# Hand-held texture spray gun with hopper

**Who and why**
- Plasterers and drywall contractors spray texture compound on walls and ceilings. They need a gun that carries its own compound and runs from a small site compressor.
- About 6,000 a year. Middle price: trade equipment, neither throwaway nor premium.

**Use**
- Held in two hands, often gloved: one on the gun, one on the hopper.
- Walls are sprayed with the gun level, ceilings with it pointing up 35° or more.
- The compound is wet, water-based and gritty. The gun is rinsed after every job.

**Targets**
- Hopper holds at least 7 L to the brim, and keeps at least 6 L with the gun level.
- At least five spray openings, the largest 10 mm or more, the smallest 6.5 mm or less. Changed by hand, with no loose inserts to lose.
- Trigger travel can be limited by hand, from 5 mm or less to 12 mm or more, at every opening.
- Spray stops when the trigger is released. Pull no more than 50 N wherever the fingers sit.
- Air can be throttled and shut off at the gun. No more than 250 L/min of free air at 2.5 bar.
- Empty mass under 2 kg.
- Fits a van shelf space 700 mm high, 450 mm long and 200 mm wide, hopper fitted and its top level.
- Hopper comes off for rinsing with no more than a screwdriver.

**Loads**
- Filled hopper: 12 kg.
- Hard squeeze on the trigger: 300 N.
- Sideways tug on the hose: 100 N.
- Full line pressure by mistake: 8 bar.

**Must fit**
- 1/4 inch quick-connect hose couplers.
- A 1/4-18 NPT inlet thread, so that users can fit their own plug.

The designer's answer:

## What the brief really asks

Three things set the layout. Gritty compound must be shut off cleanly at any of several openings. The trigger needs 12 mm of travel for at most 50 N. The hopper must not empty itself when the gun is level. The heavy loads are 120 N from the hopper, 300 N on the trigger and 100 N across the hose end.

## Shutting off grit with the air nozzle

The air nozzle itself is the valve. It sits on a hollow tube along the spray axis, and its 60° cone closes a countersink in the back of the chosen opening. Pulling the trigger draws tube and nozzle back. Compound enters the gap and the jet carries it out.

| Question | Chosen | Alternative | Why it loses |
|---|---|---|---|
| Shut-off | sliding nozzle on a conical seat | fixed nozzle and a flat gate | grit is dragged between two flat sliding faces |
| Trigger | slides straight with the tube | lever pivoted 30 mm above the tube, fingers 60 mm below | 12 mm at the tube needs 12 × 90/30 = 36 mm at the fingers |
| Air inlet | on the moving tube | fixed, with a sliding seal on the tube | 50 N at the trigger's tip, 112 mm below the tube, moves only 50 × (1 − 2 × 0.15 × 112/83.5) = 30 N; 2.5 bar on a 9.92 mm tube takes 19 N of it and leaves 11 N for spring and boot |
| Openings | six holes in a turning plate | loose discs | they get lost |
| Body | two halves | one casting | the chamber is wider than its openings, so a steel core can't come out |
| Hopper top | closed hood in front | open tub | see below |

The price of the moving inlet is that valve and hose travel up to 18 mm with the trigger.

## Openings that centre themselves

The plate has holes of 11.1, 9.5, 7.9, 7.1, 6.4 and 5.6 mm, on a 23.5 mm radius round its upper stud. With the hopper empty, the user slackens two thumb nuts, pulls the trigger, turns the plate and lets go. The nozzle's tip needs 7.6 mm of travel to leave the largest opening, so a shorter stop setting must be slid back first. The cone finds the hole from (6.5 − 3.2)/2 = 1.6 mm off on the smallest. A clip on the lower stud holds the plate's edge.

The jet is 2.7 mm, or 5.7 mm². Choked air passes about 0.2 L/s per mm² and bar absolute: 5.7 × 3.5 × 0.2 × 60 = 240 L/min, or about 215 with a discharge coefficient of 0.9. A 3 mm jet would pass about 265, over the limit. A bought ball valve throttles and shuts the air; the trigger doesn't switch it, so air flows as long as the valve is open.

## A trigger that doesn't jam

The fingers pull about 68 mm below the tube, which tries to tilt it. Two flanged bushes, 83.5 mm over their ends, resist that. The spring has 1.0 mm wire, a 14.5 mm mean diameter and 10 coils, so its rate is 70,000 × 1.0⁴/(8 × 14.5³ × 10) = 0.29 N/mm. Fitted from 80 to 34.5 mm, it gives 13 N shut and 18 N after 17.9 mm. With friction of 0.15 the pull is 18/(1 − 2 × 0.15 × 68/83.5) = 24 N, plus what it takes to fold the boot. At the trigger's tip it is 18/(1 − 2 × 0.15 × 112/83.5) = 30 N; a spring of 1.2 mm wire, fitted from 71 mm, would make that 56 N.

A lug on the trigger hub meets the head of a stop screw, clamped by a wing nut in a slot with 15.5 mm of adjustment. On the largest opening that sets the travel from 2.4 to 17.9 mm.

In a hard squeeze at the shortest setting, 300 N × 68 mm puts 244 N on each bush. The tube is bent most at the hub's rear: 244 × 48/93 mm³ = 126 MPa. A hose tug bends it at the root of its rear thread: 100 × 84.5/60 mm³ = 141 MPa. Stainless 304 yields at 205 MPa or more.

A rubber boot between tube and front bush keeps grit out of the bearings. A sliding packing would rub in that grit.

## A hopper that can lean forward

The neck bends 39°, so the top is level when the gun points up at a ceiling. With the gun level, the hopper leans 39° forward. An open tub would then spill over its front rim down to a slope of tan 39°, losing about 4.5 of its 7.8 L. With the front closed and the filling hole behind, the slope starts at the hole's front edge and about 0.9 L is lost.

The neck, bored to 51 mm, slips over a 50.8 mm barbed spigot and stands on a collar. A 12.7 mm worm-drive clamp draws it into the barbs. The collar carries 120 N on 420 mm², or 0.3 MPa.

## Pieces at 6,000 a year

| Piece | Material | Process | What it asks of the shape |
|---|---|---|---|
| Hopper | HDPE | blow moulding; opening routed, neck bored, warning hot-stamped | parting through neck and handle, round corners |
| Body halves | aluminium A380 | die casting; front faced, bush seats milled | 3 mm walls, 1.5° draft outside, 3° inside |
| Trigger | phosphor bronze | investment casting, reamed, tapped | rounded edges |
| Air tube | stainless 304 | turned from tube, ground | thread relief |
| Valve socket | stainless 304 | turned from hexagon bar | bores from both ends |
| Air nozzle | brass C360 | turned from hexagon bar | cone and jet in one chucking |
| Outlet ring, thumb nuts | brass C360 | turned from round bar | open grooves, outside knurl |
| Orifice plate | stainless 304 | blanked, pierced, countersunk | wide webs |
| Plate clip | aluminium 6063-T6 | sawn from extrusion, drilled | one section |
| Boot | nitrile | compression moulding | thin wall, shallow folds |
| Boot ring | copper | cut from tube | plain ring |
| Return spring | hard-drawn stainless 304 | coiled | closed ends |

Rotational moulding could also make the hopper, but a 20-minute cycle means 2,000 mould-hours a year.

Bought: valve, quick-connect plug, hose clamp, ISO 2795 bushes, O-rings, screws, nuts and washers.

Two hollow dowels locate the halves. One seat is round; the other is a slot along the line between them, so casting scatter can't bind them. Both bush seats are milled in one pass, which keeps them in line.

## Order of assembly

1. Screw the socket on the tube. From the front add rear bush, spring, trigger with its set screw, front bush, boot and boot ring.
2. Fit the stop to the left half.
3. Lay the tube group and plate studs in the right half, lay silicone in the joint, close and screw.
4. From the front fit nozzle, outlet ring with its O-rings, plate, clip and thumb nuts.
5. Add valve and plug, then the hopper with its clamp.

## Check against the brief

- **Capacity:** met; about 7.8 L to the brim (7 asked), 6.9 L with the gun level (6 asked).
- **Ceiling angle:** met at 39°, with the hopper's top level; steeper than that, a brim-full hopper spills at the rear of its filling hole. How steep and how full it is used must still be asked of the buyer.
- **Openings:** met; six, 11.1 to 5.6 mm, changed with thumb nuts and no loose inserts.
- **Travel limit:** met at both ends. The cone seats further back in small holes, so the longest travel is 17.9, 16.5 and 15.1 mm on the three larger openings, and 14.4, 13.8 and 13.1 mm on the others. A slot 3 mm shorter would leave those three only 11.4, 10.8 and 10.1 mm; 13.1 mm leaves room for casting scatter. At full stroke the trigger is less than 1 mm from the grip, so the 3 mm are paid for with as much more reach for the hand.
- **Shut-off on release:** the spring closes the cone with 13 N or more, where the 1.2 mm wire would give 23 N; sealing on gritty compound is to be tested, also with the gun pointing up and the hose hanging from it.
- **Pull:** met by spring and oiled bushes, with 24 N for a centred hand and 30 N at the trigger's tip. The boot's resistance comes on top and is to be tested: 50 N at the tip moves 30 N, which leaves 30 − 18 = 12 N along the tube for the boot. Dry bushes take more; at a friction of 0.24 the spring alone would need 51 N at the tip, so an oiling interval has to be set.
- **Air:** met; about 215 L/min at 2.5 bar, of 250 allowed, throttled and shut at the gun.
- **Mass:** estimated at 1.6 kg; to be weighed.
- **Size:** met; about 600 × 400 × 140 mm in a space of 700 × 450 × 200 mm.
- **Hopper removal:** met; one clamp screw.
- **12 kg hopper:** the collar carries the weight. With the gun level the load hangs about 130 mm ahead of the neck, 16 N·m, which the clamp alone shouldn't hold. The second hand balances it with about 40 N at the handle. To be tested. Turning the plate takes that hand away and a full hopper could fall: its load hangs about 220 mm ahead of the grip, and 120 N × 0.22 m = 26 N·m is too much for one wrist. So the hopper is to be hot-stamped on both sides: "Empty before turning plate". The stamp isn't in the model yet.
- **300 N squeeze:** with a centred hand the tube holds at 126 MPa, and the trigger's root at 300 × 59/180 mm³ = 98 MPa, where cast phosphor bronze yields at about 130 MPa. At the trigger's tip 300 N would give 208 and 172 MPa and could bend both, so a higher yield must be specified for the tube and the root thickened. The stop relies on the wing nut's friction, to be tested.
- **100 N tug:** 141 MPa with the pull at the plug; a hose coupler lengthens the lever, and 205 MPa is reached at 205 × 60/100 = 123 mm, only 38 mm further back. A coupler with its hose tail can pass that, so the tube needs a specified cold-drawn yield or a thicker rear thread, then a test with a coupler fitted.
- **8 bar:** the walls are lightly stressed, the socket's at 0.8 × 13.45/(2 × 1.78) = 3 MPa; the threaded joints are to be tested for leaks.
- **Interfaces:** met; 1/4 inch plug in a 1/4-18 NPT inlet.
- **Wet compound and rinsing:** bare A380 meets brass and stainless steel in the wet; a coating has to be chosen and tried.
- **Gloved hands:** to be tried on the 12 mm thumb nuts and the trigger.
- **Middle price:** not shown; pieces, tooling and assembly have to be costed.

Two more trade-offs remain. Changing the boot means opening and resealing the body. The hopper's blown wall is thinnest round the handle's eye, so it must be measured on the first shots and the parison's wall set to suit.

design.py (build123d, millimetres) builds the pieces and their assembly, and ends with product, the parts list, where each made piece names the folder of its shop programs. Its other words: bodies: what moves as one, the first standing still; joins: how the copies of a body hold; joints: a tree, each at 0 in the pose drawn; after: joints that move first; holds_by: the pair that keeps a setting, or hand, or load; stops: copies that meet at the end of a range; springs: their two ends; order: each copy with the way it comes from, and how far; show: about six seconds of the product at work; stands: false if it is held, hung or bolted down; carries: the load of its use; yearly: how many are made in a year; spec: the ratings, loads, sizes and flows of such a product. Part 1 of 2:

FILE: design.py
"""Gravity-fed texture hopper gun.

The gun's frame: x runs back along the spray axis from the head's front wall, z is up, the halves meet at y = 0.
Round pieces are built along their own z. The hopper is built upright, from the middle of its neck's end.
Outlines are lists of corners, each with its radius if it has one.
"""
from functools import cache
from math import cos, hypot, pi, radians, sin, sqrt, tan

from build123d import *


TILT, NOSE_HEIGHT = 39, 185  # the gun points up by the bend of the hopper's neck
PLAY, DRILL_POINT = 0.1, tan(radians(31))
UP = (Align.CENTER, Align.CENTER, Align.MIN)

# Standard parts
M4, M4_HOLE, NUT_AF, NUT_HEIGHT, SCREW_LENGTH = 4, 4.4, 7, 3.2, 20
M5, M5_PITCH, M5_HOLE, BOLT_AF, BOLT_HEAD, STUD_LENGTH, STOP_LENGTH, SET_SCREW = 5, 0.8, 5.5, 8, 3.5, 16, 12, 8
WASHER_D, WASHER_BORE, WASHER, WAVE_WASHER, WING_TURN = 10, 5.3, 1, 0.5, -30
M8, M8_PITCH = 8, 1
SET_POINT = 1.25  # the flat on the set screw's 90 degree cone
INLET_PIPE_D, PIPE_PITCH = 13.72, 25.4 / 18  # 1/4-18 NPT wedges tight short of its shoulder; pipe threads are drawn plain
PIPE_D, PIPE_DRILL = 13.45, 11.5  # the socket's 1/4-18 NPSC, and the middle of the valve's taper in it
PIPE_ENGAGED, PIPE_DEPTH, PIPE_DRILLED = 8, 10.5, 13
TAIL_PIPE_D, TAIL_PIPE_PITCH, TAIL_PIPE_DRILL, TAIL_PIPE_LENGTH = 10.1, 25.4 / 27, 8.8, 9  # 1/8-27 NPT in NPSC
BUSH_D, BUSH_LENGTH, BUSH_FLANGE_D, BUSH_FLANGE = 16, 16, 22, 3  # ISO 2795 flanged bush
VALVE_X, VALVE_CAP, VALVE_END, VALVE_AF, CAP_AF, VALVE_BORE, STEM_X, STEM_D, BALL_D, LEVER_T = 156, 180, 188, 17.5, 16, 5.5, 168, 4, 10, 3
LEVER = [(4, 9), (9, 9.8), (22, 14), (40, 13.5, 1.2), (40, 16.5, 1.2), (14, 17), (8.5, 12), (4, 12)]
PLUG_HEX, PLUG_HEX_END, PLUG_AF, PLUG_BORE = 195, 202.5, 14.3, 4.5
PLUG_NOSE = [(10.5, 0), (10.5, 10), (6.7, 12), (6.7, 15), (9.5, 16.5), (9.5, 17.5), (7.9, 18.5), (7.9, 23.5), (6.4, 24.5)]  # diameter, length
CLAMP_Z, CLAMP_WIDTH, CLAMP_T, CLAMP_TAIL, CLAMP_SLOTS, CLAMP_SLOT_ANGLE = 42, 12.7, 0.6, 64, 25, 5

# Body halves, outside
WALL, DRAFT, CORE_DRAFT, RELIEF_DRAFT, EDGE = 3, 1.5, 3, 30, 1
HEAD_LENGTH, HEAD_TOP, HEAD_BOTTOM = 60.5, 37.5, -27.5
CHEEK_HALF, CHEEK_LEAN = 21.5, 11  # half width on the axis; the head widens upward
FACE_X, FACE_HALF, FACE_STOCK = -1.5, 13, 0.6  # faced land under the plate
TAIL_START, TAIL_END, TAIL_R, TAIL_TAPER = 57, 143.5, 17, 9
THROAT = [(22, -32), (48, -20, 60), (79.5, -25.25), (79.5, -34)]
GRIP = [(65, -6, 6.5), (65, -19, 6.5), (84.5, -25.5, 22), (117, -96, 25), (116.5, -127.5, 8), (146, -121.5, 18), (157.5, -104, 20),
        (114.5, -6, 6.5)]
GRIP_HALF, GRIP_ROUND, GRIP_BLEND = 12, 5, 3
RIB_X, RIB_Z, RIB_RAKE, RIB_PITCH, RIB_WIDTH, RIB_HEIGHT = 93, -30, 24, 3.6, 2.4, 0.8
RIB_LENGTH, RAKED_RIBS, HEEL_RIBS = 23, 21, [22.5, 21.5, 19, 13.5]
PANEL_AT, PANEL_SIZE, PANEL_DEPTH = (34.5, 3), (57, 16.5, 5), 0.5
NECK_D, SKIN = 56, 2.5
NECK_BORE, NECK_PLAY = NECK_D - 2 * SKIN, 0.2  # bored to size, the neck slips on down to a collar, and the clamp draws it into the barbs
SPIGOT_X, SPIGOT_D, SPIGOT_TOP, INLET_D, INLET_Z = 31.5, NECK_BORE - NECK_PLAY, 57, 27, 29.5
BARBS, BARB_PITCH, BARB_DEPTH, BARB_LAND = 3, 5, 0.5, 0.3
SCREWS = [(7.5, 30), (52, 19.5), (27.5, -21.5), (132, 11), (118.5, -61.5)]
SCREW_WELL, SCREW_SEAT, NUT_SEAT, BOSS_D = 8.5, 8, 2.5, 12.5
DOWELS, DOWEL_D, DOWEL = SCREWS[2::2], 8.5, 2.5  # hollow dowels, cast on the right half round two screws
DOWEL_FLOAT = 0.4  # each way along the line of the dowels, in the grip's slotted seat
STOP_FRONT, STOP_REAR, STOP_PAD, STOP_PAD_WIDTH = 83, 98.5, 23, 15

# Body halves, inside
CHAMBER = [(6.5, -16.5, 2.5), (28, -16.5, 3), (33, -20, 3), (48, -19, 3), (48, 23.5, 3), (57, 29, 3), (57, 34.5, 3), (12, 34.5, 3), (12, 26, 2), (6.5, 23, 3)]
CHIN_POCKET = [(6.5, -24.5, 2), (20.5, -24.5, 2), (20.5, -18.5, 2), (6.5, -18.5, 2)]
TRIGGER_ROOM = [(53.5, -18.5, 3), (115.5, -26, 3), (115.5, 30, 3), (60, 30, 3), (60, 20, 3), (53.5, 15, 3)]
TAIL_ROOM = [(121, -20, 2), (140.5, -20, 2), (140.5, 20, 2), (121, 20, 2)]
TRIGGER_SLOT = [(59, -12, 2), (59, -51, 2), (89, -51, 2), (101, -45.5, 2), (101, -12, 2)]
SADDLES = [[(49, -11.5), (56, -11.5, 2), (56, 19.5), (49, 19.5)], [(113, -11.5, 1), (120.5, -11.5), (120.5, 11.5), (113, 11.5, 1)]]
SEAT_STOCK, SEAT_NIP = 0.4, 0.03  # the body screws clamp the bushes in the saddles
CHIN_DEPTH, STOP_FLOOR, STOP_CHANNEL, STOP_RAILS, STUD_SEAT = 13.5, 18, 2.5, (31.5, 13, 2), 1

# Outlet
PLATE_Z, PLATE_D, PLATE_T, PLATE_HOLE = 23.5, 67, 2, 5.2
ORIFICES = [11.1, 9.5, 7.9, 7.1, 6.4, 5.6]  # the first is in use
CONE, SEAT_DEPTH = 30, 0.8  # the nozzle's cone centres the orifice and shuts on its countersink
ORIFICE_PLACES = [(PLATE_Z * cos(2 * pi * k / len(ORIFICES)), PLATE_Z * sin(2 * pi * k / len(ORIFICES))) for k in range(len(ORIFICES))]
CLIP_Z, CLIP_T, CLIP_WIDTH, CLIP_TOE = -21.5, 4.5, 2 * FACE_HALF, -6.5
CLIP = [(0, HEAD_BOTTOM), (0, -25), (-0.5, -25), (-0.5, -11), (-PLATE_T, -11), (-PLATE_T, CLIP_TOE), (1.5 - CLIP_T, CLIP_TOE),
        (-CLIP_T, CLIP_TOE - 1.5), (-CLIP_T, HEAD_BOTTOM)]
THUMB_D, THUMB_NECK_D, THUMB_LENGTH, THUMB_NECK, THUMB_CHAMFER = 12, 11, 10.5, 3.5, 0.8
RING_D, RING_LENGTH, RING_BORE, RING_MOUTH, RING_SHOULDER_D = 22, 6.5, 14, 17, 19  # pushed in from the front
GROOVE_D, GROOVE_AT, GROOVE_WIDTH, CORD = 19, 2.4, 2.7, 2  # O-ring between ring and body
FACE_SEAL_D, FACE_CORD, FACE_GROOVE_WIDTH, FACE_GROOVE = 17.5, 1.5, 2, 1.2  # O-ring between ring and plate

# Air tube and what it carries
NOZZLE_TIP_D, NOZZLE_BORE, NOZZLE_AF, NOZZLE_END, NOZZLE_TAPPED, NOZZLE_DRILLED = 3.2, 2.7, 12, 9, 10.5, 12
NOZZLE_TIP = FACE_X - SEAT_DEPTH - (ORIFICES[0] - NOZZLE_TIP_D) / 2 / tan(radians(CONE))
TUBE_D, TUBE_BORE, TUBE_PLAY, TUBE_END, DIMPLE = 10, 4, 0.08, 137, 1.8
TUBE_THREAD, RELIEF_D, RELIEF, TUBE_STEP_D, TUBE_STEP = 9, 6.6, 2, 9, 13  # the boot's nose sits on the step
SOCKET_AF, SOCKET_END = 17, 151
SOCKET_X, SOCKET_HEX, SOCKET_NECK_D = 130.5, 136.5, 13
BUSH_X = (43, 110.5)  # the flanges' front faces
BOOT_X, BOOT_NOSE_D, BOOT_NOSE_BORE, BOOT_CUFF_D, BOOT_LIP, BOOT_STRETCH = NOZZLE_END + 0.5, 12.2, 8.6, 24, 1.5, 0.8
BOOT_WALL, BOOT_FLANKS, BOOT_ROOT, BOOT_CREST = 1, 5, 6.7, 10
BOOT_RING_D, BOOT_RING_BORE, BOOT_RING = 14, 12, 3
SPRING_D, SPRING_WIRE, SPRING_COILS, SPRING_FREE, SPRING_END = 15.5, 1, 10, 80, BUSH_X[1]
TAIL_BORE, TAIL_MOUTH = 14, 20.6  # room for the socket's neck and hexagon

# Trigger: its set screw's point sits in the air tube's dimple, and the two slide as one. Rows of the finger bar are z, front x, rear x
HUB_X, HUB_END, HUB_D, SET_BOSS_D = 61, 76, 18, 11
LUG_SIZE, LUG_REACH = (9, 7), 17
TRIGGER_WIDTH, WEB_WIDTH = 11, 6
FINGER_BAR = [(-6, 62, 73.5), (-14, 61.5, 73), (-22, 60.5, 72), (-30, 60.5, 72), (-37, 62.5, 74), (-44, 65, 76), (-53, 66.5, 78),
              (-59, 69.5, 80.5), (-65, 72.5, 82.5), (-73, 73.5, 85), (-79, 76, 87), (-85, 78.5, 89.5), (-92, 79, 92), (-98, 81.5, 94),
              (-104, 83.5, 95.5), (-108, 84, 95.5), (-112, 85, 94.5)]
WEB = [(67, -6), (75.5, -6), (75, -45, 30), (77.5, -58), (72, -58), (67, -35)]
SET_X, DIMPLE_Z = (HUB_X + HUB_END) / 2, (TUBE_D - TUBE_PLAY) / 2 - DIMPLE
SET_TOP = DIMPLE_Z + SET_POINT / 2 + SET_SCREW
STROKE = STOP_REAR - BOLT_AF / sqrt(3) - HUB_END  # from the largest orifice, with the stop at the rear of its slot

# Hopper; the funnel is four lofts through rows of front x and z, rear x and z, half width and corner radius
NECK_Z, NECK_LENGTH, CROWNS = 38.5, 18, (4, 2)
FUNNEL = [[(-9, 49, 55, 22, 30, 26.5), (-9, 67, 74, 48, 32, 23), (-13, 86, 91.5, 75, 34, 20), (-19, 105, 109, 103, 36.5, 18)],
          [(-58, 212, 177.5, 212, 48.5, 16)],
          [(-64.5, 230, 186.5, 230, 50.5, 16), (-71, 248, 191.5, 248, 52.5, 16)],
          [(-107, 349, 208, 349, 64, 16)]]
BAND_FRONT, BAND_REAR, BAND_HALF, BAND_CORNER = -118, 217, 69.5, 18
BAND_BOTTOM, BAND_TOP, BAND_ROUND, SHOULDER_LEAN = 358, 372, 6, 6
HOOD_Z, HOOD_END, DECK_Z, TOP_CROWN, TOP_ROUND = 407, 56, 396, 1200, 7
FILL_AT, FILL_SIZE = 137, (118, 104, 16)
HANDLE = [(175, 381, 8), (231, 394, 15), (285, 372, 16), (248, 290, 16), (170, 267, 8), (166, 293, 8), (225, 310, 8), (244, 354, 6), (175, 355, 8)]
HANDLE_HALF, HANDLE_ROUND, HANDLE_BLEND = 14, 7, 3


def outline(corners):
    """A face through corners (x, y) or (x, y, radius), facing +z."""
    with BuildSketch() as face:
        with BuildLine():
            Polyline([c[:2] for c in corners], close=True)
        make_face()
        for x, y, *radius in corners:
            if any(radius):
                fillet(face.vertices().sort_by_distance((x, y, 0))[0], *radius)
    return face.sketch


def pad(corners, depth, angle, round_off=0, inset=0):
    """An outline raised from z = 0 with draft."""
    with BuildPart() as solid:
        with BuildSketch():
            add(outline(corners))
            if inset:
                offset(amount=-inset)
        extrude(amount=depth - inset)
        draft(solid.faces().sort_by(Axis.Z)[1:-1], Plane.XY, angle)
        if round_off:
            fillet(solid.faces().sort_by(Axis.Z)[-1].edges(), round_off - inset)
    return solid.part


def turned(profile):
    """A solid of revolution about z from points (radius, z)."""
    with BuildPart() as solid:
        with BuildSketch(Plane.XZ):
            add(outline(profile))
        revolve(axis=Axis.Z)
    return solid.part


def rim(faces):
    """The edges round a patch of faces."""
    edges = [edge for face in faces for edge in face.edges()]
    return [edge for edge in edges if edges.count(edge) == 1]


def pin(d, start, end, taper):
    """A tapered pin along z, of diameter d at its start."""
    return turned([(0, start), (d / 2, start), (d / 2 - abs(end - start) * tan(radians(taper)), end), (0, end)])


def hexagon(af, start, end, turn=0, taper=0):
    """A length of hexagon bar along z."""
    with BuildPart() as bar:
        with BuildSketch(Plane.XY.offset(start)):
            RegularPolygon(af / 2, 6, major_radius=False, rotation=turn)
        extrude(amount=end - start, taper=taper)
    return bar.part


def sleeve(outer, bore, length):
    with BuildPart() as ring:
        Cylinder(outer / 2, length, align=UP)
        Cylinder(bore / 2, length, align=UP, mode=Mode.SUBTRACT)
    return ring.part


def chamfered_hexagon(af, start, end, turn=0):
    with BuildPart() as solid:
        add(hexagon(af, start, end, turn))
        add(turned([(0, start), (0.49 * af, start), (0.6 * af, start + af / 16), (0.6 * af, end - af / 16), (0.49 * af, end), (0, end)]),
            mode=Mode.INTERSECT)
    return solid.part


# ---- Body. A half is built lying on its joint face: its y is the gun's z.

def cheek(inset=0):
    lean = radians(CHEEK_LEAN)
    return Plane((0, 0, CHEEK_HALF), (1, 0, 0), (0, -sin(lean), cos(lean))).offset(-inset)


def tail_cone(start, end, inset=0, round_off=0):
    """Half of the tail's cone; its end face is drafted."""
    radius = [TAIL_R - inset + (TAIL_END - x) * tan(radians(TAIL_TAPER)) for x in (start, end)]
    with BuildPart() as cone:
        with BuildSketch():
            add(outline([(start, 0), (end + 0.5, 0), (end - 0.5, radius[1], round_off), (start, radius[0])]))
        revolve(axis=Axis.X, revolution_arc=180)
    return cone.part


def upright_half(profile):
    """Half of a solid of revolution about the spigot's axis, from points (radius, height)."""
    with BuildPart() as solid:
        with BuildSketch(Pos(SPIGOT_X, 0)):
            add(outline(profile))
        revolve(axis=Axis((SPIGOT_X, 0, 0), (0, -1, 0)), revolution_arc=180)
    return solid.part


@cache
def body_outside():
    """A half before it is cored: wedge-shaped head, conical tail, ribbed grip and hopper spigot."""
    with BuildPart() as tail:
        add(tail_cone(TAIL_START, TAIL_END, round_off=3))
        add(pad(GRIP, GRIP_HALF, DRAFT, GRIP_ROUND))
        fillet(tail.edges(Select.NEW), GRIP_BLEND)
        with BuildSketch(Plane.XY.offset(GRIP_HALF)):
            for k, length in enumerate([RIB_LENGTH] * RAKED_RIBS + HEEL_RIBS):
                rake = min(k, RAKED_RIBS - 1) * RIB_PITCH * tan(radians(RIB_RAKE))
                with Locations((RIB_X + rake + length / 2, RIB_Z - k * RIB_PITCH)):
                    SlotOverall(length, RIB_WIDTH)
        extrude(amount=RIB_HEIGHT, taper=RELIEF_DRAFT)
    with BuildPart() as half:
        add(pad([(0, HEAD_BOTTOM), (HEAD_LENGTH, HEAD_BOTTOM), (HEAD_LENGTH, HEAD_TOP, 2), (0, HEAD_TOP)], 2 * CHEEK_HALF, DRAFT))
        add(tail.part)
        add(pad(THROAT, CHEEK_HALF, -DRAFT), mode=Mode.SUBTRACT)
        with Locations(cheek()):  # the flat cheek, which leaves the grip alone
            Box(2 * TAIL_END, 2 * (HEAD_TOP + WALL), CHEEK_HALF + 10, align=UP, mode=Mode.SUBTRACT)
        edges = half.faces().filter_by(cheek()).sort_by(SortBy.AREA)[-1].edges().filter_by_position(Axis.X, 0, HEAD_LENGTH + 8)
        fillet([edge for edge in edges if edge.center().X < HEAD_LENGTH or edge.center().Y < 0], EDGE)
        add(pad([(FACE_X - FACE_STOCK, HEAD_BOTTOM), (WALL, HEAD_BOTTOM), (WALL, HEAD_TOP), (FACE_X - FACE_STOCK, HEAD_TOP)], FACE_HALF, DRAFT))
        r = SPIGOT_D / 2
        barb = [(r - BARB_DEPTH, 0), (r, BARB_DEPTH / 2), (r, BARB_DEPTH / 2 + BARB_LAND)]
        barbs = [(x, CLAMP_Z + 1 + k * BARB_PITCH + z) for k in range(BARBS) for x, z in barb]
        add(upright_half([(0, HEAD_TOP - WALL), (NECK_D / 2, HEAD_TOP - WALL), (NECK_D / 2, NECK_Z), (r, NECK_Z), (r, NECK_Z + 2), *barbs,
                          (r - 1.5, SPIGOT_TOP), (0, SPIGOT_TOP + 1)]))
        with BuildSketch(cheek(PANEL_DEPTH)):
            with Locations(PANEL_AT):
                RectangleRounded(*PANEL_SIZE)
        extrude(amount=2 * PANEL_DEPTH, taper=-RELIEF_DRAFT, mode=Mode.SUBTRACT)
    return half.part


def room(corners, within=None):
    """A cored pocket that ends one wall short of the outside."""
    with BuildPart() as pocket:
        add(pad(corners, CHEEK_HALF + 5, CORE_DRAFT))
        if within:
            add(within, mode=Mode.INTERSECT)
        split(bisect_by=cheek(WALL), keep=Keep.BOTTOM)
        floor = pocket.faces().filter_by(lambda face: face.normal_at().Z > 0.15)
        fillet([edge for edge in rim(floor) if edge.center().Z > 1], EDGE)
    return pocket.part


def axis_profile():
    """The cored bore from nose to tail as (x, radius); its shoulders are shallow cones, for draft."""
    ring, shoulder, seat, flange = RING_D / 2 + PLAY, RING_SHOULDER_D / 2, BUSH_D / 2 - SEAT_STOCK, BUSH_FLANGE_D / 2 + PLAY
    ring_end, flange_end, slope = FACE_X + RING_LENGTH, BUSH_X[1] + BUSH_FLANGE, tan(radians(CORE_DRAFT))
    flare = SOCKET_HEX - 2
    return [(FACE_X - 1, 0), (FACE_X - 1, ring + 0.6), (FACE_X + 1, ring), (ring_end, ring), (ring_end + (ring - shoulder) * slope, shoulder),
            (ring_end + 5, shoulder), (ring_end + 6, seat), (BUSH_X[1] - 5, seat), (BUSH_X[1], flange), (flange_end, flange),
            (flange_end + (flange - seat) * slope, seat), (BUSH_X[1] + BUSH_LENGTH, seat), (SOCKET_X, TAIL_BORE / 2), (flare, TAIL_BORE / 2),
            (flare + (TAIL_MOUTH - TAIL_BORE) / 2, TAIL_MOUTH / 2), (TAIL_END + 1, TAIL_MOUTH / 2), (TAIL_END + 1, 0)]


@cache
def body_core():
    """What the die's core leaves hollow: compound chamber, trigger room, hollow grip and the seats along the axis."""
    tail = tail_cone(BUSH_X[0], TAIL_END, WALL)
    with BuildPart() as core:
        add([room(CHAMBER), room(TRIGGER_ROOM, tail), room(TAIL_ROOM, tail), pad(CHIN_POCKET, CHIN_DEPTH, CORE_DRAFT, EDGE)])
        add(pad(GRIP, GRIP_HALF, CORE_DRAFT, GRIP_ROUND, WALL))
        add([pad(corners, CHEEK_HALF + 5, -CORE_DRAFT) for corners in SADDLES], mode=Mode.SUBTRACT)
        with Locations(*SCREWS):
            add(pin(BOSS_D, 0, CHEEK_HALF + 5, -CORE_DRAFT), mode=Mode.SUBTRACT)
            add(pin(M4_HOLE, SCREW_SEAT, 0, -CORE_DRAFT))
        add(pad(TRIGGER_SLOT, TRIGGER_WIDTH / 2 + 3 * PLAY, CORE_DRAFT))
        r = SPIGOT_D / 2 - WALL
        add(upright_half([(0, INLET_Z), (INLET_D / 2, INLET_Z), (r, HEAD_TOP + WALL, 4), (r, SPIGOT_TOP - 2), (r + 1, SPIGOT_TOP + 2),
                          (0, SPIGOT_TOP + 2)]))
        with BuildSketch():
            add(outline(axis_profile()))
        revolve(axis=Axis.X, revolution_arc=180)
        with Locations(*(Plane.YZ * Pos(z, 0) for z in (PLATE_Z, CLIP_Z))):  # pockets that trap the studs' heads
            add(hexagon(BOLT_AF + 2 * PLAY, STUD_SEAT, STUD_SEAT + BOLT_HEAD + 3 * PLAY, 30))
            Cylinder(M5_HOLE / 2, 2 * WALL)
    return core.part

@cache
def half_casting(left):
    """A half as cast, and its outside alone. The left has the stop slot and the seats of nuts and dowels; the right is mirrored."""
    travel, middle = STOP_REAR - STOP_FRONT, ((STOP_FRONT + STOP_REAR) / 2, 0)
    with BuildPart() as outside:
        add(body_outside())
        with Locations(*SCREWS):
            add(pin(SCREW_WELL, SCREW_SEAT + left * NUT_SEAT, CHEEK_HALF + 8, -CORE_DRAFT), mode=Mode.SUBTRACT)
            if left:
                add(hexagon(NUT_AF + PLAY, SCREW_SEAT, SCREW_SEAT + NUT_SEAT, taper=-CORE_DRAFT), mode=Mode.SUBTRACT)
        if left:
            for width, taper, mode in ((STOP_PAD_WIDTH, 10, Mode.ADD), (M5_HOLE, -CORE_DRAFT, Mode.SUBTRACT)):
                with BuildSketch(Plane.XY.offset(STOP_FLOOR)):
                    with Locations(middle):
                        SlotCenterToCenter(travel, width)
                extrude(amount=STOP_PAD - STOP_FLOOR, taper=taper, mode=mode)
        else:
            with Locations(*DOWELS):
                add(pin(DOWEL_D, 0, -DOWEL, CORE_DRAFT))
    with BuildPart() as core:
        add(body_core())
        if left:
            head, grip = (Vector(place) for place in DOWELS)
            with BuildSketch():  # the round seat locates the halves, the slotted one only keeps them from turning
                with Locations(head):
                    Circle((DOWEL_D + PLAY) / 2)
                SlotCenterPoint(grip, grip + (grip - head).normalized() * DOWEL_FLOAT, DOWEL_D + PLAY)
            extrude(amount=DOWEL + 0.5, taper=CORE_DRAFT)
            with BuildSketch(Plane.XY.offset(STOP_FLOOR - STOP_CHANNEL)):  # a channel keeps the stop screw's head from turning
                with Locations(middle):
                    RectangleRounded(*STOP_RAILS)
            extrude(amount=2 * STOP_CHANNEL, taper=-CORE_DRAFT, mode=Mode.SUBTRACT)
            with BuildSketch(Plane.XY.offset(STOP_FLOOR)):
                with Locations(middle):
                    Rectangle(STOP_RAILS[0] + 5, BOLT_AF + 2 * PLAY)
            extrude(amount=-STOP_CHANNEL, taper=-CORE_DRAFT)
        else:
            with Locations(*DOWELS):
                add(pin(M4_HOLE, SCREW_SEAT, -DOWEL, -CORE_DRAFT))
    return [part if left else part.mirror(Plane.XY) for part in (outside.part - core.part, outside.part)]


def machined_half(left):
    """The land is faced, and one pass of a ball mill, which stays a little shallow, cuts both bush seats."""
    casting, _ = half_casting(left)
    start, end, r = BUSH_X[0], BUSH_X[1] + BUSH_LENGTH, BUSH_D / 2
    with BuildPart() as half:
        add(casting)
        split(bisect_by=Plane.YZ.offset(FACE_X))
        with Locations(Pos(0, 0, -SEAT_NIP / 2 if left else SEAT_NIP / 2) * Rot(0, 90, 0)):
            add(turned([(0, start), (r, start), (r, end + r, r - 0.01), (0, end + r)]), mode=Mode.SUBTRACT)
    return half.part


def make_left_half():
    return machined_half(True)


def make_right_half():
    return machined_half(False)


# ---- Trigger, built in the gun's frame

def trigger_casting():
    """Scalloped finger bar with a web behind it, hub, stop lug and set screw boss."""
    with BuildPart() as trigger:
        for z, front, rear in FINGER_BAR:
            with BuildSketch(Plane.XY.offset(z)):
                with Locations(((front + rear) / 2, 0)):
                    Ellipse((rear - front) / 2, min(TRIGGER_WIDTH, 0.97 * (rear - front)) / 2)
        loft()
        fillet(trigger.faces().sort_by(Axis.Z)[0].edges(), 3.5)
        with BuildPart():
            with BuildSketch(Plane.XZ):
                add(outline(WEB))
            web = extrude(amount=WEB_WIDTH / 2, both=True)
            fillet(web.edges().filter_by(Axis.Y, reverse=True).filter_by_position(Axis.X, HUB_END - 4, HUB_END + 4).filter_by_position(Axis.Z, -55, -10), 2)
        with BuildSketch(Plane.YZ.offset(HUB_X)):
            Circle(HUB_D / 2)
        extrude(amount=HUB_END - HUB_X)
        with BuildSketch(Plane.XZ):  # the lug that meets the stop screw
            with Locations((HUB_END - LUG_SIZE[0] / 2, 0)):
                RectangleRounded(*LUG_SIZE, 1)
        extrude(amount=LUG_REACH)
        with Locations((SET_X, 0, 0)):
            Cylinder(SET_BOSS_D / 2, SET_TOP, align=UP)
    return trigger.part


def make_trigger():
    with BuildPart() as trigger:
        add(trigger_casting())
        with Locations((SET_X, 0, 0)):
            Cylinder(M5 / 2, SET_TOP, align=UP, mode=Mode.SUBTRACT)
        with BuildSketch(Plane.YZ.offset(HUB_X)):
            Circle(TUBE_D / 2)
        extrude(amount=HUB_END - HUB_X, mode=Mode.SUBTRACT)
    return trigger.part


# ---- Air tube and what it carries; z is the gun's x, and -x its top

def make_air_tube():
    """M8 x 1 for the nozzle and a step for the boot in front, a taper pipe thread behind."""
    r, start, relief, pipe = (TUBE_D - TUBE_PLAY) / 2, NOZZLE_END - TUBE_THREAD, NOZZLE_END - RELIEF, TUBE_END - TAIL_PIPE_LENGTH
    with BuildPart() as tube:
        add(turned([(TUBE_BORE / 2, start), (M8 / 2 - 0.7, start), (M8 / 2, start + 0.7), (M8 / 2, relief), (RELIEF_D / 2, relief),
                    (RELIEF_D / 2, NOZZLE_END), (TUBE_STEP_D / 2, NOZZLE_END), (TUBE_STEP_D / 2, TUBE_STEP), (r, TUBE_STEP), (r, pipe),
                    (TAIL_PIPE_D / 2, pipe), (TAIL_PIPE_D / 2, TUBE_END - 1), (TAIL_PIPE_D / 2 - 1, TUBE_END), (TUBE_BORE / 2, TUBE_END)]))
        with Locations(Pos(-DIMPLE_Z, 0, SET_X) * Rot(0, -90, 0)):  # dimple for the set screw
            Cone(0, 2 * DIMPLE, 2 * DIMPLE, align=UP, mode=Mode.SUBTRACT)
    return tube.part


def make_air_nozzle():
    """A pointed cone on a hexagon, which a socket spanner reaches once plate and outlet ring are off."""
    tip, corner, floor, core = NOZZLE_TIP_D / 2, NOZZLE_AF / 2 + 1, NOZZLE_END - NOZZLE_DRILLED, (M8 - M8_PITCH) / 2
    with BuildPart() as nozzle:
        add(turned([(NOZZLE_BORE / 2, NOZZLE_TIP), (tip, NOZZLE_TIP), (corner, NOZZLE_TIP + (corner - tip) / tan(radians(CONE))),
                    (corner, NOZZLE_END - 0.7), (corner - 1.2, NOZZLE_END), (M8 / 2, NOZZLE_END), (M8 / 2, NOZZLE_END - NOZZLE_TAPPED),
                    (core, NOZZLE_END - NOZZLE_TAPPED), (core, floor), (NOZZLE_BORE / 2, floor - (core - NOZZLE_BORE / 2) * DRILL_POINT)]))
        add(hexagon(NOZZLE_AF, NOZZLE_TIP, NOZZLE_END), mode=Mode.INTERSECT)
    return nozzle.part


def make_valve_socket():
    """The tube's hexagon end, a coupling from 1/8 to 1/4 inch pipe."""
    corner, neck, floor, thread_end = SOCKET_AF / 2 + 1.4, SOCKET_NECK_D / 2, SOCKET_END - PIPE_DRILLED, SOCKET_END - PIPE_DEPTH
    with BuildPart() as socket:
        add(turned([(TAIL_PIPE_D / 2, SOCKET_X), (neck - 0.3, SOCKET_X), (neck, SOCKET_X + 0.3), (neck, SOCKET_HEX),
                    (corner, SOCKET_HEX + corner - neck), (corner, SOCKET_END - 0.9), (corner - 1.6, SOCKET_END),
                    (PIPE_D / 2, SOCKET_END), (PIPE_D / 2, thread_end), (PIPE_DRILL / 2, thread_end), (PIPE_DRILL / 2, floor),
                    (TAIL_PIPE_D / 2, floor - (PIPE_DRILL - TAIL_PIPE_D) / 2 * DRILL_POINT)]))
        add(hexagon(SOCKET_AF, SOCKET_X, SOCKET_END), mode=Mode.INTERSECT)
    return socket.part


def boot_profile():
    """Inside and outside of the bellows: its nose is stretched on the tube's step, its cuff and lip over the front bush's flange."""
    step, lip = (BUSH_X[0] - TUBE_STEP) / BOOT_FLANKS, BUSH_X[0] + BUSH_FLANGE
    nose, cuff, bore = BOOT_NOSE_D / 2, (BUSH_FLANGE_D - BOOT_STRETCH) / 2, (BUSH_D - BOOT_STRETCH) / 2
    folds = [((BOOT_ROOT, BOOT_CREST)[k % 2], TUBE_STEP + k * step) for k in range(1, BOOT_FLANKS)]
    wall = BOOT_WALL * hypot(1, (BOOT_CREST - BOOT_ROOT) / step)
    inside = [(BOOT_NOSE_BORE / 2, BOOT_X), (BOOT_NOSE_BORE / 2, TUBE_STEP), (nose - 0.7, TUBE_STEP), *((r, z, 1) for r, z in folds),
              (cuff, BUSH_X[0] - 0.5), (cuff, lip), (bore, lip), (bore, lip + BOOT_LIP)]
    outside = [(nose - 0.5, BOOT_X), (nose, BOOT_X + 0.8), (nose, TUBE_STEP - 0.5), *((r + wall, z, 1) for r, z in folds),
               (BOOT_CUFF_D / 2, BUSH_X[0] - 0.5, 1), (BOOT_CUFF_D / 2, lip + BOOT_LIP, 1)]
    return inside, outside


def make_boot():
    inside, outside = boot_profile()
    return turned(outside + inside[::-1])


def make_boot_ring():
    """Pushed over the chamfer of the boot's nose, which the tube's shoulder backs, and squeezes it on the tube."""
    return sleeve(BOOT_RING_D, BOOT_RING_BORE, BOOT_RING)


def make_return_spring():
    """The coil's envelope as fitted."""
    return sleeve(SPRING_D, SPRING_D - 2 * SPRING_WIRE, SPRING_END - HUB_END)


# ---- Outlet

def make_outlet_ring():
    """Leads the compound to the plate, which keeps it in the body."""
    r, groove_end, flare = RING_D / 2, GROOVE_AT + GROOVE_WIDTH, (RING_MOUTH - RING_BORE) / 2
    with BuildPart() as ring:
        add(turned([(RING_BORE / 2, 0), (r, 0), (r, GROOVE_AT), (GROOVE_D / 2, GROOVE_AT), (GROOVE_D / 2, groove_end), (r, groove_end),
                    (r, RING_LENGTH), (RING_MOUTH / 2, RING_LENGTH), (RING_MOUTH / 2, FACE_GROOVE + flare), (RING_BORE / 2, FACE_GROOVE)]))
        add(sleeve(FACE_SEAL_D + FACE_GROOVE_WIDTH, FACE_SEAL_D - FACE_GROOVE_WIDTH, FACE_GROOVE), mode=Mode.SUBTRACT)
    return ring.part


def make_orifice_plate():
    with BuildPart() as plate:
        Cylinder(PLATE_D / 2, PLATE_T, align=UP)
        Hole(PLATE_HOLE / 2)
        for (x, y), d in zip(ORIFICE_PLACES, ORIFICES):
            with Locations((x, y, PLATE_T)):
                CounterSinkHole(d / 2, d / 2 + SEAT_DEPTH * tan(radians(CONE)), counter_sink_angle=2 * CONE)
    return plate.part


def make_plate_clip():
    """Built along the gun's axes, with x from the faced land: the heel stands on the body, the toe on the plate."""
    with BuildPart() as clip:
        with BuildSketch(Plane.XZ):
            add(outline(CLIP))
        extrude(amount=CLIP_WIDTH / 2, both=True)
        with Locations(Plane.YZ * Pos(0, CLIP_Z)):
            Cylinder(M5_HOLE / 2, 2 * CLIP_T, mode=Mode.SUBTRACT)
    return clip.part


def make_thumb_nut():
    """Knurled above its neck; the knurl is drawn plain"""
    with BuildPart() as nut:
        add(turned([(M5 / 2, 0), (THUMB_NECK_D / 2, 0), (THUMB_NECK_D / 2, THUMB_NECK), (THUMB_D / 2, THUMB_NECK + 0.5),
                    (THUMB_D / 2, THUMB_LENGTH - THUMB_CHAMFER), (THUMB_D / 2 - THUMB_CHAMFER, THUMB_LENGTH), (M5 / 2, THUMB_LENGTH)]))
    return nut.part


# ---- Hopper

def hopper_section(front, rear, half, corner, inset=0):
    """A round-cornered section with crowned sides through two points (x, z); a circle if the corners meet."""
    front, rear = (Vector(x, 0, z) for x, z in (front, rear))
    plane = Plane((front + rear) / 2, rear - front, (rear - front).cross(Vector(0, 1, 0)))
    a, b, r = (rear - front).length / 2 - inset, half - inset, corner - inset
    roundness = (r / b) ** 4
    end, side = (radians(crown + (22.5 - crown) * roundness) for crown in CROWNS)
    cx, cy = a - r, b - r
    for _ in range(5):  # the crowns take the corners' centres inward
        cx, cy = a - r - cy * tan(end / 2), b - r - cx * tan(side / 2)
    quarter = [(cx + r * cos(t), cy + r * sin(t)) for t in (end, pi / 4, pi / 2 - side)]
    top = [*quarter, (0, b), *((-x, y) for x, y in quarter[::-1]), (-a, 0)]
    points = [plane.from_local_coords(p) for p in top + [(-x, -y) for x, y in top]]
    return Face(Wire([Edge.make_three_point_arc(*(points * 2)[k:k + 3]) for k in range(0, 16, 2)]))


@cache
def hopper_form(inset=0, neck_stock=0):
    """The blown shape, or with an inset the room inside it."""
    ends = [(Rot(0, TILT, 0) * Pos(side * NECK_D / 2, 0, NECK_LENGTH)).position for side in (-1, 1)]
    neck = hopper_section(*((p.X, p.Z) for p in ends), NECK_D / 2, NECK_D / 2, inset)
    rise = 0.35 * inset  # above the bend the walls lean out, so the room's sections lie higher
    lofts = [[hopper_section((x0, z0 + rise), (x1, z1 + rise * (z1 > NECK_D)), half, corner, inset) for x0, z0, x1, z1, half, corner in rows]
             for rows in FUNNEL]
    band = [hopper_section((BAND_FRONT, z), (BAND_REAR, z), BAND_HALF, BAND_CORNER, inset) for z in (BAND_BOTTOM + rise, BAND_TOP)]
    crown = Axis((0, 0, HOOD_Z - TOP_CROWN), (1, 0, 0))
    top = Plane.XZ * outline([(BAND_FRONT - 5, HOOD_Z - inset), (HOOD_END - rise, HOOD_Z - inset, 18 - inset),
                              (HOOD_END + HOOD_Z - DECK_Z - rise, DECK_Z - inset, 6 + inset), (BAND_REAR + 5, DECK_Z - inset),
                              (BAND_REAR + 5, HOOD_Z + 20), (BAND_FRONT - 5, HOOD_Z + 20)])  # hood in front, lower deck behind
    handle = Plane.XZ * pad(HANDLE, HANDLE_HALF, 2, HANDLE_ROUND, inset)
    with BuildPart() as head:
        loft([lofts[-1][-1], band[0]])
        extrude(band[0], BAND_TOP - BAND_BOTTOM - rise)
        fillet(head.edges().filter_by_position(Axis.Z, BAND_BOTTOM - 0.1, BAND_BOTTOM + 1), BAND_ROUND - inset)
        extrude(band[1], HOOD_Z + 5 - BAND_TOP, taper=SHOULDER_LEAN)
        revolve(top.face().rotate(crown, -5), crown, 10, mode=Mode.SUBTRACT)
        fillet(rim(face for face in head.faces() if face.bounding_box().min.Z > BAND_TOP + 5), TOP_ROUND - inset)
    with BuildPart() as form:
        extrude(neck, -NECK_LENGTH - neck_stock)
        for below, sections in zip([[neck], *lofts], lofts):
            loft([below[-1], *sections])
        add(head.part)
        add(handle + handle.mirror(Plane.XZ))
        fillet(form.edges(Select.NEW), HANDLE_BLEND + inset)
    return form.part


def make_hopper():
    with BuildPart() as hopper:
        add(hopper_form())
        add(hopper_form(SKIN, 1), mode=Mode.SUBTRACT)
        with BuildSketch(Plane.XY.offset(DECK_Z - 8)):
            with Locations((FILL_AT, 0)):
                RectangleRounded(*FILL_SIZE)
        extrude(amount=10, mode=Mode.SUBTRACT)
    return hopper.part


# ---- Bought parts

def make_hose_clamp():
    """Worm-drive clamp; the slotted tail laps over the band on its way to the screw housing."""
    r = NECK_D / 2 + CLAMP_T
    with BuildPart() as clamp:
        add(sleeve(2 * r, NECK_D, CLAMP_WIDTH))
        with BuildSketch(Plane.XZ.rotated((0, 0, -CLAMP_TAIL))):
            with Locations((r, 0)):
                Rectangle(CLAMP_T, CLAMP_WIDTH, align=Align.MIN)
        revolve(axis=Axis.Z, revolution_arc=CLAMP_TAIL + 90)
        with PolarLocations(r, CLAMP_SLOTS, CLAMP_SLOT_ANGLE - CLAMP_TAIL, CLAMP_SLOTS * CLAMP_SLOT_ANGLE):
            with Locations(Pos(0, 0, CLAMP_WIDTH / 2) * Rot(8, 0, 0)):
                Box(3 * CLAMP_T, 1, 7, mode=Mode.SUBTRACT)
        with Locations(Pos(0, r + 4.5, CLAMP_WIDTH / 2) * Rot(0, 90, 0)):  # screw and housing
            Cylinder(5, 16)
            add(hexagon(8, -15, -10))
            Cylinder(3, 22)
        with Locations((0, r + 1.5, 0)):
            Box(14, 3.6, CLAMP_WIDTH, align=UP)
    return clamp.part


def make_valve_body():
    """Mini ball valve, 1/4 NPT male and female, in the gun's frame."""
    with BuildPart() as valve:
        with Locations(ALONG):
            add(turned([(0, SOCKET_END - PIPE_ENGAGED), (PIPE_D / 2, SOCKET_END - PIPE_ENGAGED), (PIPE_D / 2, VALVE_X), (0, VALVE_X)]))
            add(chamfered_hexagon(VALVE_AF, VALVE_X, VALVE_CAP, 30))
            add(chamfered_hexagon(CAP_AF, VALVE_CAP - 1, VALVE_END))
            Cylinder(VALVE_BORE / 2, VALVE_END, align=UP, mode=Mode.SUBTRACT)
            with Locations((0, 0, VALVE_END)):
                Hole(INLET_PIPE_D / 2, PIPE_DEPTH)
        with Locations((STEM_X, 0, 0)):
            with Locations((-6.25, 0, VALVE_AF / 2)):
                Box(3.5, 3, LEVER_T, align=UP)  # stop for the lever
            Sphere(BALL_D / 2, mode=Mode.SUBTRACT)
            Cylinder(STEM_D / 2, VALVE_AF, align=UP, mode=Mode.SUBTRACT)
    return valve.part


def make_valve_lever():
    """The valve's lever with its washer, nut, stem and ball."""
    base = VALVE_AF / 2 + 0.2
    with BuildPart() as lever:
        with BuildSketch(Plane.XY.offset(base)):
            Circle(6)
            with Locations((1.5, -1.5)):
                Rectangle(8, 8, align=(Align.MAX, Align.MIN), mode=Mode.SUBTRACT)
        extrude(amount=LEVER_T)
        add(turned([(0, 0), (STEM_D / 2 - 0.02, 0), (STEM_D / 2 - 0.02, base), (4.5, base), (4.5, 12.8), (2.5, 12.8), (2.5, 17.5, 1), (0, 17.5)]))
        add(chamfered_hexagon(NUT_AF, 12.8, 15.2))
        Sphere(BALL_D / 2 - 0.02)
        Cylinder(VALVE_BORE / 2, BALL_D, rotation=(0, 90, 0), mode=Mode.SUBTRACT)
        with BuildSketch(Plane.XZ):
            add(outline(LEVER))
        extrude(amount=3.5, both=True)
    return lever.part


def make_air_plug():
    """1/4 inch quick-connect plug with a 1/4 NPT thread."""
    start, hex_end = VALVE_END - PIPE_ENGAGED, PLUG_HEX_END
    with BuildPart() as plug:
        add(turned([(0, start), (INLET_PIPE_D / 2, start), (INLET_PIPE_D / 2, PLUG_HEX),
                    (PLUG_NOSE[0][0] / 2, PLUG_HEX), *((d / 2, hex_end + z) for d, z in PLUG_NOSE), (0, hex_end + PLUG_NOSE[-1][1])]))
        add(chamfered_hexagon(PLUG_AF, PLUG_HEX, hex_end))
        Cylinder(PLUG_BORE / 2, 2 * hex_end, align=UP, mode=Mode.SUBTRACT)
    return plug.part


def make_body_screw():
    with BuildPart() as screw:
        add(turned([(0, -SCREW_LENGTH), (M4 / 2 - 0.5, -SCREW_LENGTH), (M4 / 2, 0.5 - SCREW_LENGTH), (M4 / 2, 0), (3.5, 0), (3.5, 3.6), (3.15, 4), (0, 4)]))
        add(hexagon(3, 1.8, 4), mode=Mode.SUBTRACT)
    return screw.part

def make_body_nut():
    with BuildPart() as nut:
        add(chamfered_hexagon(NUT_AF, 0, NUT_HEIGHT))
        Cylinder(M4 / 2, NUT_HEIGHT, align=UP, mode=Mode.SUBTRACT)
    return nut.part


def make_bolt(length):
    with BuildPart() as bolt:
        add(chamfered_hexagon(BOLT_AF, 0, BOLT_HEAD))
        add(turned([(0, -length), (M5 / 2 - 0.6, -length), (M5 / 2, 0.6 - length), (M5 / 2, 0), (0, 0)]))
    return bolt.part


def make_set_screw():
    with BuildPart() as screw:
        add(turned([(0, -SET_SCREW), (SET_POINT / 2, -SET_SCREW), (M5 / 2, (M5 - SET_POINT) / 2 - SET_SCREW), (M5 / 2, 0), (0, 0)]))
        add(hexagon(2.5, -2.5, 0), mode=Mode.SUBTRACT)
    return screw.part


def make_wing_nut():
    with BuildPart() as nut:
        add(turned([(0, 0), (5, 0), (4, 6.5), (0, 6.5)]))
        with BuildSketch(Plane.XZ):
            add(outline([(3.5, 1.5), (12.5, 7, 4), (12.5, 13, 2.5), (7.5, 13, 2.5), (3.5, 6)]))
        extrude(amount=1, both=True)
        mirror(about=Plane.YZ)
        Cylinder(M5 / 2, 7, align=UP, mode=Mode.SUBTRACT)
    return nut.part


def make_bush():
    with BuildPart() as bush:
        add(sleeve(BUSH_D, TUBE_D, BUSH_LENGTH))
        add(sleeve(BUSH_FLANGE_D, TUBE_D, BUSH_FLANGE))
    return bush.part


def make_o_ring(bore, cord):
    with BuildPart() as ring:
        Torus((bore + cord) / 2, cord / 2)
    return ring.part


GUN = Pos(0, 0, NOSE_HEIGHT) * Rot(0, TILT, 0)
FACE = GUN * Pos(FACE_X, 0, 0)
ALONG, FORWARD, LEFT = Rot(0, 90, 0), Rot(0, -90, 0), Rot(90, 0, 0)  # turn a piece's z to the rear, the front, the left


def at(x, y, z):
    return list((GUN * Pos(x, y, z)).position)


def way(x, y, z):
    return list((Rot(0, TILT, 0) * Pos(x, y, z)).position)


if __name__ == "__main__":
    bush, stud, thumb_nut, screw, nut = make_bush(), make_bolt(STUD_LENGTH), make_thumb_nut(), make_body_screw(), make_body_nut()
    washer = sleeve(WASHER_D, WASHER_BORE, WASHER)
    assembly = Compound(children=[
        GUN * LEFT * make_right_half(),  # Right half-1
        GUN * LEFT * make_left_half(),  # Left half-1
        *[GUN * Pos(x, SCREW_SEAT, z) * Rot(-90, 0, 0) * screw for x, z in SCREWS],  # Body screw
        *[GUN * Pos(x, -SCREW_SEAT, z) * LEFT * nut for x, z in SCREWS],  # Body nut
        GUN * ALONG * make_air_tube(),  # Air tube-1
        GUN * ALONG * make_air_nozzle(),  # Air nozzle-1
        GUN * ALONG * make_valve_socket(),  # Valve socket-1
        GUN * make_trigger(),  # Trigger-1
        GUN * Pos(SET_X, 0, SET_TOP) * make_set_screw(),  # Set screw-1
        *[GUN * Pos(x, 0, 0) * ALONG * bush for x in BUSH_X],  # Bush
        GUN * Pos(HUB_END, 0, 0) * ALONG * make_return_spring(),  # Return spring-1
        GUN * ALONG * make_boot(),  # Boot-1
        GUN * Pos(BOOT_X, 0, 0) * ALONG * make_boot_ring(),  # Boot ring-1
        FACE * ALONG * make_outlet_ring(),  # Outlet ring-1
        FACE * Pos(GROOVE_AT + GROOVE_WIDTH / 2, 0, 0) * ALONG * make_o_ring(GROOVE_D, CORD),  # O-ring-1
        FACE * Pos(FACE_GROOVE / 2, 0, 0) * ALONG * make_o_ring(FACE_SEAL_D - FACE_CORD, FACE_CORD),  # Face O-ring-1
        *[GUN * Pos(STUD_SEAT, 0, z) * ALONG * Rot(0, 0, 30) * stud for z in (PLATE_Z, CLIP_Z)],  # Stud
        FACE * Pos(-PLATE_T, 0, PLATE_Z) * ALONG * make_orifice_plate(),  # Orifice plate-1
        FACE * Pos(-PLATE_T, 0, PLATE_Z) * FORWARD * washer,  # Washer-1
        FACE * Pos(-PLATE_T - WASHER, 0, PLATE_Z) * FORWARD * sleeve(WASHER_D, WASHER_BORE, WAVE_WASHER),  # Wave washer-1
        FACE * Pos(-PLATE_T - WASHER - WAVE_WASHER, 0, PLATE_Z) * FORWARD * thumb_nut,  # Thumb nut-1
        FACE * make_plate_clip(),  # Plate clip-1
        FACE * Pos(-CLIP_T, 0, CLIP_Z) * FORWARD * thumb_nut,  # Thumb nut-2
        GUN * Pos(STOP_REAR, -STOP_FLOOR, 0) * Rot(-90, 0, 0) * make_bolt(STOP_LENGTH),  # Stop screw-1
        GUN * Pos(STOP_REAR, -STOP_PAD, 0) * LEFT * washer,  # Washer-2
        GUN * Pos(STOP_REAR, -STOP_PAD - WASHER, 0) * LEFT * Rot(0, 0, WING_TURN) * make_wing_nut(),  # Wing nut-1
        GUN * make_valve_body(),  # Valve body-1
        GUN * Pos(STEM_X, 0, 0) * make_valve_lever(),  # Valve lever-1
        GUN * ALONG * make_air_plug(),  # Air plug-1
        Location(at(SPIGOT_X, 0, NECK_Z)) * make_hopper(),  # Hopper-1
        GUN * Pos(SPIGOT_X, 0, CLAMP_Z) * make_hose_clamp(),  # Hose clamp-1
    ])


def thread(male, d, pitch, start, end, axis=2):
    ends = [[v if k == axis else 0 for k in range(3)] for v in (start, end)]
    return {"male": male, "d": d, "pitch": pitch, "from": ends[0], "to": ends[1]}


def put(copies, direction, travel):
    return {"put": copies.split(", "), "from": way(*direction), "travel": travel}


def nut_joint(name, on, place, axis, engaged):
    """A nut that runs right off its screw."""
    return {"name": name, "type": "screw", "on": on, "moves": name, "at": at(*place), "axis": way(*axis), "pitch": M5_PITCH,
            "range": [0, round(360 * engaged / M5_PITCH)], "comes_out": True}


FRONT, REAR, NEAR, FAR, ABOVE = (-1, 0, 0), (1, 0, 0), (0, -1, 0), (0, 1, 0), (0, 0, 1)
STUD_OUT = STUD_LENGTH - STUD_SEAT + FACE_X
SHOWN_SEAT = (ORIFICES[0] - ORIFICES[3]) / 2 / tan(radians(CONE))  # the trigger rests so much further back on the opposite orifice
VALVE = "mini ball valve 1/4 NPT male-female with lever, 16 bar"
product = {
    "name": "Texture hopper gun",
    "yearly": 6000,
    "stands": False,
    "pieces": {
        "Hopper": {"folder": "hopper", "material": "HDPE", "finish": "#dcdad0 plastic"},
        "Left half": {"folder": "left_half", "material": "aluminium A380", "finish": "aluminium"},
        "Right half": {"folder": "right_half", "material": "aluminium A380", "finish": "aluminium"},
        "Trigger": {"folder": "trigger", "material": "phosphor bronze", "finish": "bronze"},
        "Air tube": {"folder": "air_tube", "material": "stainless steel 304", "finish": "stainless steel",  # cold-drawn
                     "threads": [thread(True, M8, M8_PITCH, NOZZLE_END - TUBE_THREAD, NOZZLE_END - RELIEF),
                                 thread(True, TAIL_PIPE_D, TAIL_PIPE_PITCH, TUBE_END - TAIL_PIPE_LENGTH, TUBE_END)]},
        "Air nozzle": {"folder": "air_nozzle", "material": "brass C360", "finish": "brass", "threads": [thread(False, M8, M8_PITCH, NOZZLE_END - NOZZLE_TAPPED, NOZZLE_END)]},
        "Valve socket": {"folder": "valve_socket", "material": "stainless steel 304", "finish": "stainless steel",
                         "threads": [thread(False, PIPE_D, PIPE_PITCH, SOCKET_END - PIPE_DEPTH, SOCKET_END),
                                     thread(False, TAIL_PIPE_D, TAIL_PIPE_PITCH, SOCKET_X, TUBE_END)]},
        "Return spring": {"folder": "return_spring", "material": "stainless steel 304", "finish": "stainless steel"},
        "Boot": {"folder": "boot", "material": "rubber NBR", "finish": "black rubber"},
        "Boot ring": {"folder": "boot_ring", "material": "copper", "finish": "copper"},
        "Outlet ring": {"folder": "outlet_ring", "material": "brass C360", "finish": "brass"},
        "Orifice plate": {"folder": "orifice_plate", "material": "stainless steel 304", "finish": "stainless steel"},
        "Plate clip": {"folder": "plate_clip", "material": "aluminium 6063-T6", "finish": "aluminium"},
        "Thumb nut": {"folder": "thumb_nut", "material": "brass C360", "finish": "brass"},
        "Body screw": {"bought": "ISO4762 M4x20", "material": "stainless steel 304", "finish": "stainless steel"},
        "Body nut": {"bought": "ISO4032 M4", "material": "stainless steel 304", "finish": "stainless steel"},
        "Stud": {"bought": "ISO4017 M5x16", "material": "stainless steel 304", "finish": "stainless steel"},
        "Stop screw": {"bought": "ISO4017 M5x12", "material": "stainless steel 304", "finish": "stainless steel"},
        "Set screw": {"bought": "cone-point set screw ISO 4027 M5x8", "material": "stainless steel 304", "finish": "stainless steel",
                      "threads": [thread(True, M5, M5_PITCH, (M5 - SET_POINT) / 2 - SET_SCREW, 0)]},
        "Bush": {"bought": "oil-filled sintered flanged bush ISO 2795 10x16x16", "material": "sintered bronze", "finish": "bronze"},
        "Washer": {"bought": "ISO7089 M5", "material": "stainless steel 304", "finish": "stainless steel"},
        "Wave washer": {"bought": "DIN137 M5", "material": "stainless spring steel 301", "finish": "stainless steel"},
        "Wing nut": {"bought": "DIN315 M5", "finish": "zinc steel"},
        "O-ring": {"bought": "ORING 19x2", "material": "rubber NBR", "finish": "black rubber"},
        "Face O-ring": {"bought": "ORING 16x1.5", "material": "rubber NBR", "finish": "black rubber"},
        "Valve body": {"bought": VALVE, "material": "brass CW617N", "finish": "brass",
                       "threads": [thread(True, PIPE_D, PIPE_PITCH, SOCKET_END - PIPE_ENGAGED, VALVE_X, 0),
                                   thread(False, INLET_PIPE_D, PIPE_PITCH, VALVE_END - PIPE_DEPTH, VALVE_END, 0)]},
        "Valve lever": {"bought": VALVE, "material": "stainless steel 304", "finish": "stainless steel"},
        "Air plug": {"bought": "quick-connect air plug 1/4 inch, 1/4 NPT male", "material": "free-cutting steel 11SMnPb30", "finish": "zinc steel",
                     "threads": [thread(True, INLET_PIPE_D, PIPE_PITCH, VALVE_END - PIPE_ENGAGED, PLUG_HEX)]},
        "Hose clamp": {"bought": "worm-drive hose clamp 40-64 x 12.7", "material": "stainless steel 304", "finish": "stainless steel"},
    },
    "bodies": {
        "frame": ["Right half-1"],
        "plunger": ["Air tube-1", "Air nozzle-1", "Valve socket-1", "Trigger-1", "Set screw-1", "Boot ring-1", "Valve body-1", "Air plug-1"],
        "lever": ["Valve lever-1"],
        "plate": ["Orifice plate-1"],
        "stop": ["Stop screw-1", "Washer-2"],
        "wing nut": ["Wing nut-1"],
        "centre nut": ["Thumb nut-1"],
        "clip nut": ["Thumb nut-2"],
    },
    "joins": [["Hopper-1", "Hose clamp-1", "clamp"],  # on the spigot; with the clamp slack the hopper turns and comes off
              ["Air tube-1", "Valve socket-1", "glue"],  # this and the next two: sealant on taper threads that are wrenched tight
              ["Valve socket-1", "Valve body-1", "glue"],
              ["Valve body-1", "Air plug-1", "glue"],
              ["Trigger-1", "Set screw-1", "glue"],  # thread lock
              ["Left half-1", "Right half-1", "glue"]],  # silicone only seals the joint, and the screws hold it
    "joints": [
        {"name": "trigger", "type": "slide", "on": "frame", "moves": "plunger", "at": at(SET_X, 0, 0), "axis": way(*REAR), "range": [0, STROKE]},
        {"name": "air", "type": "hinge", "on": "plunger", "moves": "lever", "at": at(STEM_X, 0, 0), "axis": way(*ABOVE), "range": [0, 90],
         "holds_by": ["Valve lever-1", "Valve body-1"]},
        {"name": "stop", "type": "slide", "on": "frame", "moves": "stop", "at": at(STOP_REAR, -STOP_PAD, 0), "axis": way(*REAR),
         "range": [STOP_FRONT - STOP_REAR, 0], "after": {"wing nut": 360}, "holds_by": ["Washer-2", "Left half-1"]},
        # With both nuts slack the plate lifts off its O-ring, and the released nozzle turns it until the orifice is central
        {"name": "plate", "type": "hinge", "on": "frame", "moves": "plate", "at": at(0, 0, PLATE_Z), "axis": way(*FRONT),
         "after": {"centre nut": 360, "clip nut": 360, "trigger": STROKE}, "holds_by": ["Plate clip-1", "Orifice plate-1"]},
        nut_joint("wing nut", "stop", (STOP_REAR, -STOP_PAD, 0), NEAR, STOP_FLOOR + STOP_LENGTH - STOP_PAD - WASHER),
        nut_joint("centre nut", "frame", (0, 0, PLATE_Z), FRONT, STUD_OUT - PLATE_T - WASHER - WAVE_WASHER),
        nut_joint("clip nut", "frame", (0, 0, CLIP_Z), FRONT, STUD_OUT - CLIP_T),
    ],
    "stops": [{"joint": "trigger", "at": 0, "between": ["Air nozzle-1", "Orifice plate-1"]},
              {"joint": "trigger", "at": STROKE, "between": ["Trigger-1", "Stop screw-1"]},
              *({"joint": "stop", "at": x - STOP_REAR, "between": ["Stop screw-1", "Left half-1"]} for x in (STOP_FRONT, STOP_REAR)),
              *({"joint": "air", "at": angle, "between": ["Valve lever-1", "Valve body-1"]} for angle in (0, 90))],
    "springs": [{"copy": "Return spring-1", "from": ["plunger", at(HUB_END, 0, 0)], "to": ["frame", at(SPRING_END, 0, 0)]},
                {"copy": "Boot-1", "from": ["plunger", at(BOOT_X, 0, 0)], "to": ["frame", at(BUSH_X[0], 0, 0)]}],  # a bellows that folds
